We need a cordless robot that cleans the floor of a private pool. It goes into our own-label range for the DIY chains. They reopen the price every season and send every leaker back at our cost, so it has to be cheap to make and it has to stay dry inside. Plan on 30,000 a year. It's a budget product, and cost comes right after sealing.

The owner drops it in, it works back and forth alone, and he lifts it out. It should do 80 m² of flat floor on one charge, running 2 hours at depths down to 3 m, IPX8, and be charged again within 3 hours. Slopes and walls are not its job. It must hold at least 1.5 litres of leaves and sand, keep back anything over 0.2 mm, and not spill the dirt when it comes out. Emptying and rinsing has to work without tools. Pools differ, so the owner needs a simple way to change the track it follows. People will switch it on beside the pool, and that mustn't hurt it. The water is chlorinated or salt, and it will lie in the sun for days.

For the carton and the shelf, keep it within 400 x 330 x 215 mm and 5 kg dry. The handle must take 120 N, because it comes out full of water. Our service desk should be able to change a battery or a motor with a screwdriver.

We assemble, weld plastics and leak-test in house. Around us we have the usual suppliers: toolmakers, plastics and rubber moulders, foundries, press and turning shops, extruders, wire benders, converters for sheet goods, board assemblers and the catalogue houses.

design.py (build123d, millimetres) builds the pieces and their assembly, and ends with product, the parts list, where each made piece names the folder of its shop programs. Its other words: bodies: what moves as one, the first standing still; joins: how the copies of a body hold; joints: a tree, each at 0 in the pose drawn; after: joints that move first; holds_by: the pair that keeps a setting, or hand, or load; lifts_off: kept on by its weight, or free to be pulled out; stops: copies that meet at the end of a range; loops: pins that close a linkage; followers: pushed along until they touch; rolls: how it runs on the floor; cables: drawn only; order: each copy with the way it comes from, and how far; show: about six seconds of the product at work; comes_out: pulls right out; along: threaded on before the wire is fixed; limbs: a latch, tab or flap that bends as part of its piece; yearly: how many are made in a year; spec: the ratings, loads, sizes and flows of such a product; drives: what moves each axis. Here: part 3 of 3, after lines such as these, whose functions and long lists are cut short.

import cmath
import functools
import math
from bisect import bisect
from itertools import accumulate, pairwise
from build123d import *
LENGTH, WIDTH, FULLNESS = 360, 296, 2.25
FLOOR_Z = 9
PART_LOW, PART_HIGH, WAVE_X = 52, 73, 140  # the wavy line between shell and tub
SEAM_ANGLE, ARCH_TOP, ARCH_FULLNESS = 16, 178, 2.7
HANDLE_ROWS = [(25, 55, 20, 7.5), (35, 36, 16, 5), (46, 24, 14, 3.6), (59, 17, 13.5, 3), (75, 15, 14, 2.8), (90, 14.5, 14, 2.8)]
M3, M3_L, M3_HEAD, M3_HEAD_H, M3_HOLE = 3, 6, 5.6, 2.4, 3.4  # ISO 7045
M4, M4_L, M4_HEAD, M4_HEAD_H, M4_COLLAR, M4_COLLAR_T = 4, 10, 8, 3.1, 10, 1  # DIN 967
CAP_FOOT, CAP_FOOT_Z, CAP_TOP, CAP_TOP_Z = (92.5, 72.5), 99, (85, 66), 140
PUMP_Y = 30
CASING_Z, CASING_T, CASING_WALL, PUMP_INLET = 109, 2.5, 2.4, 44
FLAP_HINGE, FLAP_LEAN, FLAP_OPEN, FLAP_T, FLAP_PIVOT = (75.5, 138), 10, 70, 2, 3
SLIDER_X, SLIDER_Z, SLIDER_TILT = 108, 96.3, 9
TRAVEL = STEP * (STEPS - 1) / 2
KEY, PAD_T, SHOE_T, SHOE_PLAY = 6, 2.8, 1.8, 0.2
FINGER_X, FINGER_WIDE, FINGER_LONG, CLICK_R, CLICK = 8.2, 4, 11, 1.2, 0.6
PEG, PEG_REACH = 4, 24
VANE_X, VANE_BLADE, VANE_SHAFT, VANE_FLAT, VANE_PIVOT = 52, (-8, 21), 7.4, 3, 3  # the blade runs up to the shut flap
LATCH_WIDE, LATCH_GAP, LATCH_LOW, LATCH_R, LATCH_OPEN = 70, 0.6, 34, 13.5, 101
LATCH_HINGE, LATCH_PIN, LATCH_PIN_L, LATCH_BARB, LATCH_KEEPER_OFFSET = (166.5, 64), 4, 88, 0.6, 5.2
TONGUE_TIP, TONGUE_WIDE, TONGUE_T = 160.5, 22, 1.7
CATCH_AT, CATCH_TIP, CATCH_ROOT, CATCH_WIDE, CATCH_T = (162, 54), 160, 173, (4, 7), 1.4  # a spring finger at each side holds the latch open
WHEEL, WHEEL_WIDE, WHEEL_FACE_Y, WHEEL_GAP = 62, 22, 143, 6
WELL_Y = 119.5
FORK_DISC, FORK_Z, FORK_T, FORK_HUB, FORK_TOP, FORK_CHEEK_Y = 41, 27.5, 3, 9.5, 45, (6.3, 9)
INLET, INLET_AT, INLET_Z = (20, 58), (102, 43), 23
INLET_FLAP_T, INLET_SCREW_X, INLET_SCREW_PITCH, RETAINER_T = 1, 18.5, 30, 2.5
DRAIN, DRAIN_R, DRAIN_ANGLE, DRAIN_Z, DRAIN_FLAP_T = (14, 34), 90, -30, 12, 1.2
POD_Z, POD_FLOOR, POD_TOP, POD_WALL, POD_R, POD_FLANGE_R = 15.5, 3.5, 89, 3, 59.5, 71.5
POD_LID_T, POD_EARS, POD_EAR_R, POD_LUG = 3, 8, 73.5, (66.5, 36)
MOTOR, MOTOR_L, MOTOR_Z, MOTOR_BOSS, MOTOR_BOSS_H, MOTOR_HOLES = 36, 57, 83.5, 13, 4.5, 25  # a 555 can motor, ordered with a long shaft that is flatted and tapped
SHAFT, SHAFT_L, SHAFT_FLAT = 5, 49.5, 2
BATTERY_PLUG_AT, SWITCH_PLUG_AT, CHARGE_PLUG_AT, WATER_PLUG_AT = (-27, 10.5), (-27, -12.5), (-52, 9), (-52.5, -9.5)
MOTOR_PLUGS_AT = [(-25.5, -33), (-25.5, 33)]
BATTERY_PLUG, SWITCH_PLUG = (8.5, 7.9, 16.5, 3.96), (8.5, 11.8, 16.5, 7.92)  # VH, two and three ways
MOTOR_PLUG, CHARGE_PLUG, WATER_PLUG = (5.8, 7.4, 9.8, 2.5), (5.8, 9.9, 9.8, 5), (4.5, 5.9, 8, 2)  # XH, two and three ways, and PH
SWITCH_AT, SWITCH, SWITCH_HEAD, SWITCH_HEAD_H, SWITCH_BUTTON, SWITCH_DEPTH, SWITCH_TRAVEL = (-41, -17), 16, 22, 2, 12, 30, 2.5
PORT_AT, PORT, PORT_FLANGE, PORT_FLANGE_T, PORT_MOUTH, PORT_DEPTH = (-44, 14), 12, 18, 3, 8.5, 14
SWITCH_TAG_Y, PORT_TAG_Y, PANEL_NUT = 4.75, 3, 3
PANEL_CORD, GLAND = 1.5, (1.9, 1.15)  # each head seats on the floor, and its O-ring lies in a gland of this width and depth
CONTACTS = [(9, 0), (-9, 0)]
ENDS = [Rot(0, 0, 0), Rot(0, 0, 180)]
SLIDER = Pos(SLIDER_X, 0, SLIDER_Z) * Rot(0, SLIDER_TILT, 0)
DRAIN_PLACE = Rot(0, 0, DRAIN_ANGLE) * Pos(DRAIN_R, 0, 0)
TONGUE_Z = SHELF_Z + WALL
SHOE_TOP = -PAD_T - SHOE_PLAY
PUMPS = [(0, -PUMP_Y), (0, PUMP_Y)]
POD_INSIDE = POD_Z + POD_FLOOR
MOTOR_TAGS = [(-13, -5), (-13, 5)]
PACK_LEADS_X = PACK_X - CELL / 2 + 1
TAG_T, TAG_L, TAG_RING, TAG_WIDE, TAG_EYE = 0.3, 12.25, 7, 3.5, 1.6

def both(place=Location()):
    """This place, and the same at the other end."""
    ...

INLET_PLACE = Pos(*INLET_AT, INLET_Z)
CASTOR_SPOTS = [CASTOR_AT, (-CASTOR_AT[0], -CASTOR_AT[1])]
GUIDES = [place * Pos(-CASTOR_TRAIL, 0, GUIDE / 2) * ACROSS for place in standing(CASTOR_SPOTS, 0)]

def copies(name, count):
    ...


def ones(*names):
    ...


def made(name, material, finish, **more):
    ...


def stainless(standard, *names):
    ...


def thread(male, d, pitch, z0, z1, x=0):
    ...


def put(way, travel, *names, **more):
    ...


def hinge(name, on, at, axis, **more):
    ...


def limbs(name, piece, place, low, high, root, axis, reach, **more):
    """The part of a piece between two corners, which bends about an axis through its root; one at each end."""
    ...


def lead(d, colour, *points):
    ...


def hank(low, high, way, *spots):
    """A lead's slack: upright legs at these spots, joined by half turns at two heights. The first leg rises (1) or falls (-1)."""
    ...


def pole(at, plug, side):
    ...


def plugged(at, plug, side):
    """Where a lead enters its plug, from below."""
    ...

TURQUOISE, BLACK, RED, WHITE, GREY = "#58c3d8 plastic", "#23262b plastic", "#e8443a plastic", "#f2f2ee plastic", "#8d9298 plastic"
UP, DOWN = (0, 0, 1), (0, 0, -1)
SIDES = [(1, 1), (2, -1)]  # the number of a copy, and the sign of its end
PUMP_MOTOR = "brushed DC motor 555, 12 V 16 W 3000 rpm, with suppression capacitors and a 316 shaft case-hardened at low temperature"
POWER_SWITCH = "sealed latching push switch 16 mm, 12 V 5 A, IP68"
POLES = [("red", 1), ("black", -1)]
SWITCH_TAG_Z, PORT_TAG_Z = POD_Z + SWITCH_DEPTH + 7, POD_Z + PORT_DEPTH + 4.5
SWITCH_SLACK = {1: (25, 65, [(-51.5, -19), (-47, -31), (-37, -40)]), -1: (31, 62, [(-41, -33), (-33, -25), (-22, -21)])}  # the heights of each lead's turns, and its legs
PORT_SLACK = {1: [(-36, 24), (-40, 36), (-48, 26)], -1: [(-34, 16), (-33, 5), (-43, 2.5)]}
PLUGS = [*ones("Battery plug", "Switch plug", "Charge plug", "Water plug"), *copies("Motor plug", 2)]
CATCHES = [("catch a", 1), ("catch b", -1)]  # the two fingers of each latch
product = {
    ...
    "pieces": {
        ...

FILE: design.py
        **made("Handle liner", "ASA", TURQUOISE),
        **made("Latch", "ASA", TURQUOISE),
        **made("Latch pin", "stainless steel 316", "stainless steel"),
        **made("Tub", "ASA", BLACK),
        **made("Cap", "ASA", BLACK),
        **made("Cap lid", "ASA", BLACK),
        **made("Pump casing", "ABS", BLACK),
        **made("Outlet flap", "acetal (POM)", BLACK),
        **made("Jet vane", "acetal (POM)", BLACK),
        **made("Tiller", "acetal (POM)", WHITE),
        **made("Slider", "acetal (POM)", RED),
        **made("Slider shoe", "acetal (POM)", BLACK),
        **made("Impeller", "ABS", WHITE),
        **made("Impeller shroud", "ABS", WHITE),
        **made("Side wheel", "PP", BLACK),
        **made("Axle", "stainless steel 316", "stainless steel"),
        **made("Castor fork", "acetal (POM)", BLACK),
        **made("Guide wheel", "acetal (POM)", BLACK),
        **made("Weight", "mild steel S235", "dark grey paint"),
        **made("Weight cap", "ASA", BLACK),
        **made("Inlet flap", "rubber EPDM", "black rubber"),
        **made("Flap retainer", "ABS", BLACK),
        **made("Drain flap", "silicone", "black rubber"),
        **made("Drain screen", "ASA", BLACK),
        **made("Drain mesh", "fabric", WHITE),
        **made("Brush strip", "TPE", "black rubber"),
        **made("Filter frame", "PP", GREY),
        **made("Filter mesh", "fabric", WHITE),
        **made("Pod cup", "PC-ABS", BLACK),
        **made("Pod lid", "PBT-GF30", BLACK),
        **made("Motor plate", "galvanised steel DX51D", "zinc steel"),
        **made("Heat pad", "silicone", GREY),
        **made("Battery pad", "foam", "black rubber"),
        **made("Main board", "FR4", "green plastic"),
        **made("Light pipe", "PC", "clear"),
        **made("Port cap", "silicone", "black rubber"),
        **stainless("TAPPING 3.5x13", "Handle screw", "Cap screw", "Lug screw", "Pod screw", "Latch screw", "Guide screw"),
        **stainless("TAPPING 2.9x9.5", "Liner screw", "Casing screw", "Tiller screw", "Slider screw", "Retainer screw", "Plate screw", "Board screw", "Tether screw"),
        **stainless("ISO7045 M3x6", "Motor screw", "Impeller screw"),  # with a thread-locking patch
        **stainless("ISO10511 M4", "Contact nut"),
        **stainless("distance sleeve 3 x 4 x 3.5, A4", "Tether sleeve"),
        **stainless("ISO2338 4x26", "King pin"),
        **stainless("clevis pin with groove 4 x 21, A4", "Guide pin"),
        **stainless("DIN6799 3.2", "Guide clip"),
        **stainless("DIN6799 5", "Axle clip"),
        **stainless("large washer ISO7093 M4, 12 x 1, A4", "Latch washer", "Guide washer"),
        "Water contact": {"bought": "pan head screw with collar DIN 967 M4 x 10, A4", "material": "stainless steel 316", "finish": "stainless steel", "threads": [thread(True, M4, 0.7, 0, -M4_L)]},
        "Pod O-ring": {"bought": "ORING 128x3", "material": "silicone"},
        **{f"{name} O-ring": {"bought": f"ORING {bore}x{PANEL_CORD}", "material": "rubber EPDM"} for name, bore in (("Switch", SWITCH), ("Port", PORT), ("Contact", M4))},
        "V-ring": {"bought": "V-ring VL-130, EPDM", "material": "rubber EPDM", "finish": "black rubber"},
        "Shaft seal": {"bought": "rotary shaft seal 5 x 12 x 4, type AS with dust lip, FKM, stainless spring, packed with grease", "material": "rubber FKM", "finish": "black rubber", "grams": 1},
        "Pump motor": {"bought": PUMP_MOTOR, "material": "steel", "finish": "zinc steel", "grams": 210, "threads": [thread(False, M3, 0.5, 0, -6, side * MOTOR_HOLES / 2) for side in (1, -1)]},
        "Motor shaft": {"bought": PUMP_MOTOR, "material": "stainless steel 316", "finish": "stainless steel", "grams": 16, "threads": [thread(False, M3, 0.5, SHAFT_L, SHAFT_L - 10)]},
        "Battery pack": {"bought": "Li-ion pack 3S2P 18650, 11.1 V 6.8 Ah 75 Wh, with protection board and thermistor", "finish": "#2f62b5 plastic", "grams": 300},
        "Battery plug": {"bought": "JST VH header with keyed plug, 2 poles, 10 A", "material": "PA6", "finish": WHITE, "grams": 1.2},
        "Switch plug": {"bought": "JST VH header with keyed plug, 3 ways with 2 poles, 10 A", "material": "PA6", "finish": WHITE, "grams": 1.5},
        "Motor plug": {"bought": "JST XH header with keyed plug, 2 poles, 3 A", "material": "PA6", "finish": WHITE, "grams": 0.5},
        "Charge plug": {"bought": "JST XH header with keyed plug, 3 ways, 3 A", "material": "PA6", "finish": WHITE, "grams": 0.6},
        "Water plug": {"bought": "JST PH header with keyed plug, 2 poles, 2 A", "material": "PA6", "finish": WHITE, "grams": 0.3},
        "Power switch": {"bought": POWER_SWITCH, "material": "stainless steel 316", "finish": "stainless steel", "grams": 20, "threads": [thread(True, SWITCH, 1, 0, 16)]},
        "Switch button": {"bought": POWER_SWITCH, "material": "stainless steel 316", "finish": "stainless steel", "grams": 3},
        "Switch nut": {"bought": "panel nut M16 x 1", "material": "stainless steel 316", "finish": "stainless steel", "threads": [thread(False, SWITCH, 1, 0, PANEL_NUT)]},
        "Charge port": {"bought": "sealed panel socket, two pins with key, M12, 12.6 V 5 A, IP68", "material": "PA6", "finish": BLACK, "grams": 5, "threads": [thread(True, PORT, 1, 0, PORT_DEPTH)]},
        "Port nut": {"bought": "panel nut M12 x 1", "material": "stainless steel 316", "finish": "stainless steel", "threads": [thread(False, PORT, 1, 0, PANEL_NUT)]},
        "Solder tag": {"bought": "solder tag M4, straight", "material": "brass C260", "finish": "tin"},
    },
    "bodies": {
        "tub": ["Tub-1"],
        "top": [
            *ones("Upper shell", "Handle", "Handle liner", "Cap", "Cap lid", "Pump casing", "Pod lid", "Pod cup", "Pod O-ring", "V-ring", "Motor plate", "Heat pad", "Main board", "Battery pack"),
            *ones("Power switch", "Switch O-ring", "Switch nut", "Charge port", "Port O-ring", "Port nut", "Port cap", "Tether sleeve", "Tether screw", "Light pipe"),
            *(copy for name in ("Liner screw", "Pump motor", "Battery pad", "Water contact", "Contact O-ring", "Solder tag", "Contact nut") for copy in copies(name, 2)),
            *(copy for name in ("Handle screw", "Latch washer", "Latch screw", "Casing screw", "Cap screw", "Lug screw", "Shaft seal", "Motor screw", "Plate screw", "Board screw") for copy in copies(name, 4)),
            *copies("Pod screw", POD_EARS),
            *PLUGS,
        ],
        **{f"side wheel {k}": [f"Side wheel-{k}", f"Axle-{k}", f"Axle clip-{k}"] for k, _ in SIDES},
        **{f"castor {k}": [f"Castor fork-{k}", f"Guide pin-{k}", f"Guide clip-{k}"] for k, _ in SIDES},
        **{f"guide wheel {k}": [f"Guide wheel-{k}"] for k, _ in SIDES},
        **{f"impeller {k}": [f"Motor shaft-{k}", f"Impeller-{k}", f"Impeller shroud-{k}", f"Impeller screw-{k}"] for k, _ in SIDES},
        **{f"outlet flap {k}": [f"Outlet flap-{k}"] for k, _ in SIDES},
        **{f"slider {k}": [f"Slider-{k}", f"Slider shoe-{k}", f"Slider screw-{k}"] for k, _ in SIDES},
        **{f"vane {k}": [f"Jet vane-{k}", f"Tiller-{k}", f"Tiller screw-{k}"] for k, _ in SIDES},
        **{f"latch {k}": [f"Latch-{k}", f"Latch pin-{k}"] for k, _ in SIDES},
        "button": ["Switch button-1"],
    },
    "joins": [
        *([weight, "Tub-1", "glue"] for weight in copies("Weight", 4)),
        *([cover, "Tub-1", "weld"] for cover in copies("Weight cap", 4) + copies("Drain screen", 2)),
        *([f"Drain screen-{k}", f"Drain mesh-{k}", "overmould"] for k, _ in SIDES),
        *([copy, "Tub-1", "snap"] for copy in copies("Brush strip", 2) + copies("Drain flap", 2)),
        *([f"Side wheel-{k}", f"Axle-{k}", "overmould"] for k, _ in SIDES),
        *([f"{clip}-{k}", f"{pin}-{k}", "snap"] for clip, pin in (("Axle clip", "Axle"), ("Guide clip", "Guide pin")) for k, _ in SIDES),
        *([f"Latch-{k}", f"Latch pin-{k}", "snap"] for k, _ in SIDES),
        *([f"Impeller shroud-{k}", f"Impeller-{k}", "weld"] for k, _ in SIDES),
        *([seal, "Pod lid-1", "press"] for seal in copies("Shaft seal", 4)),
        ["V-ring-1", "Pod cup-1", "press"],
        *([plug, "Main board-1", "solder"] for plug in PLUGS),
        *([pad, "Battery pack-1", "glue"] for pad in copies("Battery pad", 2)),
        ["Filter frame-1", "Filter mesh-1", "overmould"],
        ["Filter frame-1", "Tub-1", "rests"],  # it lifts out for rinsing; while the hull is shut, the V-ring presses it onto the collar and the shell's ribs keep its rim down
        ["Light pipe-1", "Pod cup-1", "glue"],
    ],

    "joints": [
        {"name": "top", "type": "slide", "on": "tub", "moves": "top", "at": [0, 0, PART_HIGH], "axis": list(UP), "range": [0, 90], "lifts_off": True, "comes_out": True, "after": {f"latch {k}": LATCH_OPEN for k, _ in SIDES}},
        *(hinge(f"side wheel {k}", "tub", (0, -s * WELL_Y, WHEEL / 2), (0, 1, 0)) for k, s in SIDES),
        *(hinge(f"castor {k}", "tub", (*at, FORK_TOP), UP) for (k, _), at in zip(SIDES, CASTOR_SPOTS)),
        *(hinge(f"guide wheel {k}", f"castor {k}", place.position, (0, 1, 0)) for (k, _), place in zip(SIDES, GUIDES)),
        *(hinge(f"impeller {k}", "top", (0, -s * PUMP_Y, MOTOR_Z), UP) for k, s in SIDES),
        *(hinge(f"outlet flap {k}", "top", (s * FLAP_HINGE[0], 0, FLAP_HINGE[1]), (0, -s, 0), range=[0, FLAP_OPEN], holds_by="load") for k, s in SIDES),
        # The nibs of its fingers hold a latch open; its tongue keeps it shut, over centre
        *(hinge(f"latch {k}", "top", (s * LATCH_HINGE[0], 0, LATCH_HINGE[1]), (0, -s, 0), range=[0, LATCH_OPEN], holds_by=[f"Latch-{k}", "Upper shell-1"]) for k, s in SIDES),
        *({"name": f"slider {k}", "type": "slide", "on": "top", "moves": f"slider {k}", "at": [s * SLIDER_X, 0, SLIDER_Z], "axis": [0, s, 0], "range": [-TRAVEL, TRAVEL], "holds_by": [f"Slider shoe-{k}", "Upper shell-1"]} for k, s in SIDES),
        *(hinge(f"vane {k}", "top", (s * VANE_X, 0, CASING_Z), UP) for k, s in SIDES),
        {"name": "button", "type": "slide", "on": "top", "moves": "button", "at": [*SWITCH_AT, POD_Z], "axis": list(UP), "range": [0, SWITCH_TRAVEL], "holds_by": ["Switch button-1", "Power switch-1"]},
    ],
    "loops": [{"between": [f"vane {k}", f"slider {k}"], "type": "slot", "at": list((end * SLIDER * Pos(-PEG_REACH, 0, -1)).position), "axis": list(UP), "along": [s, 0, 0]} for (k, s), end in zip(SIDES, ENDS)],
    "stops": [
        *({"joint": f"outlet flap {k}", "at": at, "between": [f"Outlet flap-{k}", other]} for k, _ in SIDES for at, other in ((0, "Pump casing-1"), (FLAP_OPEN, "Cap lid-1"))),
        *({"joint": f"latch {k}", "at": at, "between": [f"Latch-{k}", other]} for k, _ in SIDES for at, other in ((0, "Tub-1"), (LATCH_OPEN, f"Latch washer-{k}"))),
        *({"joint": f"slider {k}", "at": at, "between": [f"Slider-{k}", "Upper shell-1"]} for k, _ in SIDES for at in (-TRAVEL, TRAVEL)),
    ],
    "limbs": [
        *limbs("inlet flap", "Inlet flap", INLET_PLACE, (-20, -40, -1), (INLET[0] / 2 + 1, 40, 3), (INLET[0] / 2 + 1, 0, INLET_FLAP_T), (0, 1, 0), 60),
        *limbs("drain flap", "Drain flap", DRAIN_PLACE * Pos(0, 0, DRAIN_Z), (-DRAIN[0] / 2, -25, -2), (12, 25, 0.1), (-DRAIN[0] / 2, 0, -DRAIN_FLAP_T), (0, 1, 0), 35, lifted=True),
        *limbs("tongue", "Latch", Location(), (TONGUE_TIP - 1, -TONGUE_WIDE / 2 - 1, TONGUE_Z - 0.5), (176, TONGUE_WIDE / 2 + 1, TONGUE_Z + TONGUE_T + 0.5), (176, 0, TONGUE_Z + TONGUE_T / 2), (0, 1, 0), 5),
        *(limb for name, side in CATCHES for limb in limbs(
            name, "Latch", Location(), *((x, side * LATCH_WIDE / 2 + y, CATCH_AT[1] + z) for x, y, z in ((CATCH_TIP - 1, -2, -4), (CATCH_ROOT - 1, 2, 4))),
            (CATCH_ROOT - 1, side * (LATCH_WIDE - CATCH_T) / 2, CATCH_AT[1]), (0, 0, side), 5)),
        *limbs("detent", "Slider shoe", SLIDER, (FINGER_X - FINGER_WIDE / 2 - 0.5, -3, -6), (FINGER_X + FINGER_WIDE, FINGER_LONG - 1, 0), (FINGER_X, FINGER_LONG - 1, SHOE_TOP - SHOE_T / 2), (1, 0, 0), 5),
    ],
    "followers": [
        *({"joint": f"tongue {k}", "between": [f"tongue {k}", "Tub-1"], "toward": -1} for k, _ in SIDES),
        *({"joint": f"{name} {k}", "between": [f"{name} {k}", "Upper shell-1"], "toward": -1} for name in ("detent", *dict(CATCHES)) for k, _ in SIDES),
    ],
    "drives": [{"joint": f"impeller {k}", "by": [f"Pump motor-{k}", f"Motor shaft-{k}"], "rated": 0.05, "peak": 0.07, "speed": 18000} for k, _ in SIDES],
    "rolls": {"along": [1, 0, 0], "wheels": [[f"{kind} wheel {k}", f"{kind.capitalize()} wheel-{k}"] for kind in ("side", "guide") for k, _ in SIDES]},
    # Rails. Battery, 11.1 V (9 to 12.6), 2.3 A in work and 5 A at most: pack -> Battery plug -> 5 A fuse -> Switch plug and the switch -> motor rail.
    # Logic, 3.3 V, 15 mA: the board's regulator, from the motor rail. Charger, 12.6 V, 2.8 A: port -> Charge plug -> 4 A fuse -> diode -> 5 A fuse -> pack, which it fills to 4.1 V a cell.
    # Each pump motor has a 3 A fuse, a low-side MOSFET, a shunt and a freewheel diode, on its Motor plug; one runs at a time, and a jam of 7 A opens its fuse if the controller doesn't cut it first.
    # An accelerometer on the board feels the knock at a wall, and the controller then changes pumps; a timer stands behind it.
    # The water contacts reach an input of the controller by the Water plug. The switch cuts both drives. There is no brake or encoder.
    # All leads lie inside the pod. Those from the cup are 150 mm long or more, so that the lid lies beside the cup, board upward, while they are plugged in
    "cables": [
        *(lead(1.8, colour, ((PACK_LEADS_X, y, 70), (-1, 0, 0)), ((12, y, 61), DOWN), *hank(30, 69, -1, (12, y), (-1, y), (-14, y), pole(BATTERY_PLUG_AT, BATTERY_PLUG, -s)), plugged(BATTERY_PLUG_AT, BATTERY_PLUG, -s))
          for colour, s in POLES for y in [5 - 2 * s]),
        *(lead(1.6, "red", ((*tag, SWITCH_TAG_Z), UP), *hank(low, high, 1, tag, *legs, pole(SWITCH_PLUG_AT, SWITCH_PLUG, -s)), plugged(SWITCH_PLUG_AT, SWITCH_PLUG, -s))
          for s, (low, high, legs) in SWITCH_SLACK.items() for tag in [(SWITCH_AT[0], SWITCH_AT[1] + s * SWITCH_TAG_Y)]),
        *(lead(1.4, colour, ((MOTOR_TAGS[0][0], y + s * MOTOR_TAGS[1][1], MOTOR_Z - MOTOR_L - 2.5), (-1, 0, 0)), ((at[0] + 1.5 * s, at[1], 40), UP), plugged(at, MOTOR_PLUG, -s * math.copysign(1, y)))
          for (_, y), at in zip(PUMPS, MOTOR_PLUGS_AT) for colour, s in POLES),
        *(lead(1.4, colour, ((*tag, PORT_TAG_Z), UP), *hank(28, 60, 1, tag, *PORT_SLACK[s], pole(CHARGE_PLUG_AT, CHARGE_PLUG, s)), plugged(CHARGE_PLUG_AT, CHARGE_PLUG, s))
          for colour, s in POLES for tag in [(PORT_AT[0], PORT_AT[1] + s * PORT_TAG_Y)]),
        *(lead(1.1, "white", ((x, y - TAG_L, POD_INSIDE + TAG_T), UP), *hank(26, 56, 1, (-8, s - 5), (-19, s - 6), (-34, s - 4), (-43, s - 3), pole(WATER_PLUG_AT, WATER_PLUG, s)), plugged(WATER_PLUG_AT, WATER_PLUG, s))
          for (x, y), (_, s) in zip(CONTACTS, POLES)),
    ],
    "order": [
        put(UP, 10, "Upper shell-1"),
        {"group": "handle", "steps": [put(UP, 10, "Handle-1"), put(DOWN, 90, "Handle liner-1"), put(DOWN, 20, *copies("Liner screw", 2))]},
        put(UP, 30, "@handle"),
        put(DOWN, 80, *copies("Handle screw", 4)),
        put(DOWN, 25, *copies("Latch pin", 2)),
        put(DOWN, 20, *copies("Latch washer", 4)),
        put(DOWN, 20, *copies("Latch screw", 4)),
        {"group": "cap", "steps": [
            put(UP, 10, "Pump casing-1"),
            put(UP, 45, *copies("Jet vane", 2)),
            put(DOWN, 20, *copies("Tiller", 2)),
            put(DOWN, 20, *copies("Tiller screw", 2)),
            put(UP, 35, *copies("Outlet flap", 2)),
            put(UP, 60, "Cap-1"),
            put(UP, 20, "Cap lid-1"),
            put(DOWN, 50, *copies("Casing screw", 4)),
        ]},
        put(DOWN, 100, "@cap"),
        put(DOWN, 40, *copies("Cap screw", 4)),
        *(put(side * Plane(place).z_dir, 50, f"{name}-{k + 1}") for k, place in enumerate(both(SLIDER)) for name, side in (("Slider", 1), ("Slider shoe", -1), ("Slider screw", -1))),
        {"group": "pod", "steps": [
            put(UP, 10, "Pod lid-1"),
            put(UP, 15, *copies("Shaft seal", 4)[:2]),
            put(UP, 15, *copies("Shaft seal", 4)[2:]),
            {"group": "motors", "steps": [put(UP, 10, "Motor plate-1"), *(put(DOWN, 60, f"Pump motor-{k}", f"Motor shaft-{k}") for k, _ in SIDES), put(UP, 10, *copies("Motor screw", 4)), put(UP, 10, "Heat pad-1")]},
            put(DOWN, 60, "@motors"),
            put(DOWN, 70, *copies("Plate screw", 4)),
            {"group": "board", "steps": [put(UP, 10, "Main board-1"), put(DOWN, 10, *PLUGS)]},
            put(DOWN, 70, "@board"),
            put(DOWN, 70, *copies("Board screw", 4)),
            {"group": "cup", "steps": [
                put(UP, 10, "Pod cup-1"),
                put(DOWN, 10, *ones("Switch O-ring", "Port O-ring"), *copies("Contact O-ring", 2)),
                put(DOWN, 45, *ones("Power switch", "Switch button")),
                put(DOWN, 70, *ones("Charge port", "Light pipe"), *copies("Water contact", 2)),
                put(UP, 80, *ones("Switch nut", "Port nut"), *copies("Solder tag", 2)),
                put(UP, 80, *copies("Contact nut", 2)),
                put(DOWN, 10, "Port cap-1"),
                put(DOWN, 10, "Tether sleeve-1"),
                put(DOWN, 15, "Tether screw-1"),
                put(UP, 80, "Battery pad-1"),
                put(UP, 80, "Battery pack-1"),
                put(UP, 10, "Battery pad-2", "Pod O-ring-1"),
            ]},
            put(DOWN, 80, "@cup"),
            put(UP, 20, *copies("Pod screw", POD_EARS)),
            *(step for k, _ in SIDES for step in ({"group": f"impeller {k}", "steps": [put(UP, 10, f"Impeller-{k}"), put(DOWN, 10, f"Impeller shroud-{k}")]}, put(UP, 35, f"@impeller {k}"))),
            put(UP, 10, *copies("Impeller screw", 2)),
        ]},
        put(DOWN, 110, "@pod"),
        put(DOWN, 80, *copies("Lug screw", 4)),
        put(DOWN, 65, "V-ring-1"),
        {"group": "tub", "steps": [
            put(UP, 10, "Tub-1"),
            *(step for k, s in SIDES for step in (
                {"group": f"wheel {k}", "steps": [put(UP, 10, f"Axle-{k}"), put((0, -s, 0), 25, f"Side wheel-{k}")]},  # the wheel is moulded on the axle, not pushed on
                put((0, -s, 0), 60, f"@wheel {k}"),
                put(UP, 60, f"Axle clip-{k}"),
                {"group": f"castor {k}", "steps": [
                    put(UP, 10, f"Castor fork-{k}"),
                    put(DOWN, 25, f"Guide wheel-{k}"),
                    put((0, 1, 0), 25, f"Guide pin-{k}"),
                    put(DOWN, 10, f"Guide clip-{k}"),
                    put(UP, 20, f"King pin-{k}"),
                ]},
                put(DOWN, 60, f"@castor {k}"),
            )),
            put(DOWN, 30, *copies("Guide washer", 2), *copies("Brush strip", 2), *copies("Drain flap", 2)),
            put(DOWN, 45, *copies("Guide screw", 2)),
            *(step for k, _ in SIDES for step in ({"group": f"screen {k}", "steps": [put(UP, 10, f"Drain mesh-{k}"), put(UP, 10, f"Drain screen-{k}")]}, put(UP, 60, f"@screen {k}"))),
            put(UP, 70, *copies("Weight", 4), *copies("Inlet flap", 2)),
            put(UP, 25, *copies("Weight cap", 4)),
            put(UP, 60, *copies("Flap retainer", 2)),
            put(UP, 60, *copies("Retainer screw", 4)),
            {"group": "filter", "steps": [put(UP, 10, "Filter mesh-1"), put(UP, 10, "Filter frame-1")]},  # the frame is moulded on the mesh, not laid on it
            put(UP, 30, "@filter"),
        ]},
        put(DOWN, 90, "@tub"),
        *(put((s, 0, 0), 25, f"Latch-{k}") for k, s in SIDES),
    ],
    "show": [
        {"move": {"slider 1": TRAVEL, "slider 2": TRAVEL}, "seconds": 0.6},
        {"move": {"impeller 2": 360, "outlet flap 2": FLAP_OPEN, "inlet flap 1": 60, "inlet flap 2": 60}, "seconds": 0.3},
        {"move": {"impeller 2": 2520, "roll": 300}, "seconds": 1.6, "steady": True},
        {"move": {"impeller 1": 360, "outlet flap 2": 0, "outlet flap 1": FLAP_OPEN, "castor 1": 180, "castor 2": 180}, "seconds": 0.5},
        {"move": {"impeller 1": 2520, "roll": 0}, "seconds": 1.6, "steady": True},
        {"move": {"outlet flap 1": 0, "inlet flap 1": 0, "inlet flap 2": 0, "latch 1": LATCH_OPEN, "latch 2": LATCH_OPEN}, "seconds": 0.6},
        {"move": {"top": 90}, "seconds": 1},
    ],
    "spec": {
        "size": [LENGTH, WIDTH, ARCH_TOP + HANDLE_ROWS[-1][2]],
        "grams": 4500,
        "volts": 11.1,
        "watts": 26,
        "ip": 68,  # IPX8, and for the pod alone: all else floods
        "run_hours": 2,
        "depth_m": 3,
        # The bore is that of the slots between the blades; the mesh is finer. The flaps hold back debris and backflow, but shut no flow tight
        "flows": [
            {"of": "pool water", "bar": 0.05, "in": [*INLET_AT, FLOOR_Z + 3], "out": [s * (CAP_TOP[0] + 3), 0, CASING_Z + 8], "open": {"inlet flap 1": 60, f"outlet flap {k}": FLAP_OPEN}, "bore": 4}
            for k, s in SIDES
        ],
        "loads": [{"on": "Handle-1", "newtons": 120, "way": list(UP), "at": [0, 0, ARCH_TOP]}],  # lifted out full of water
    },
}
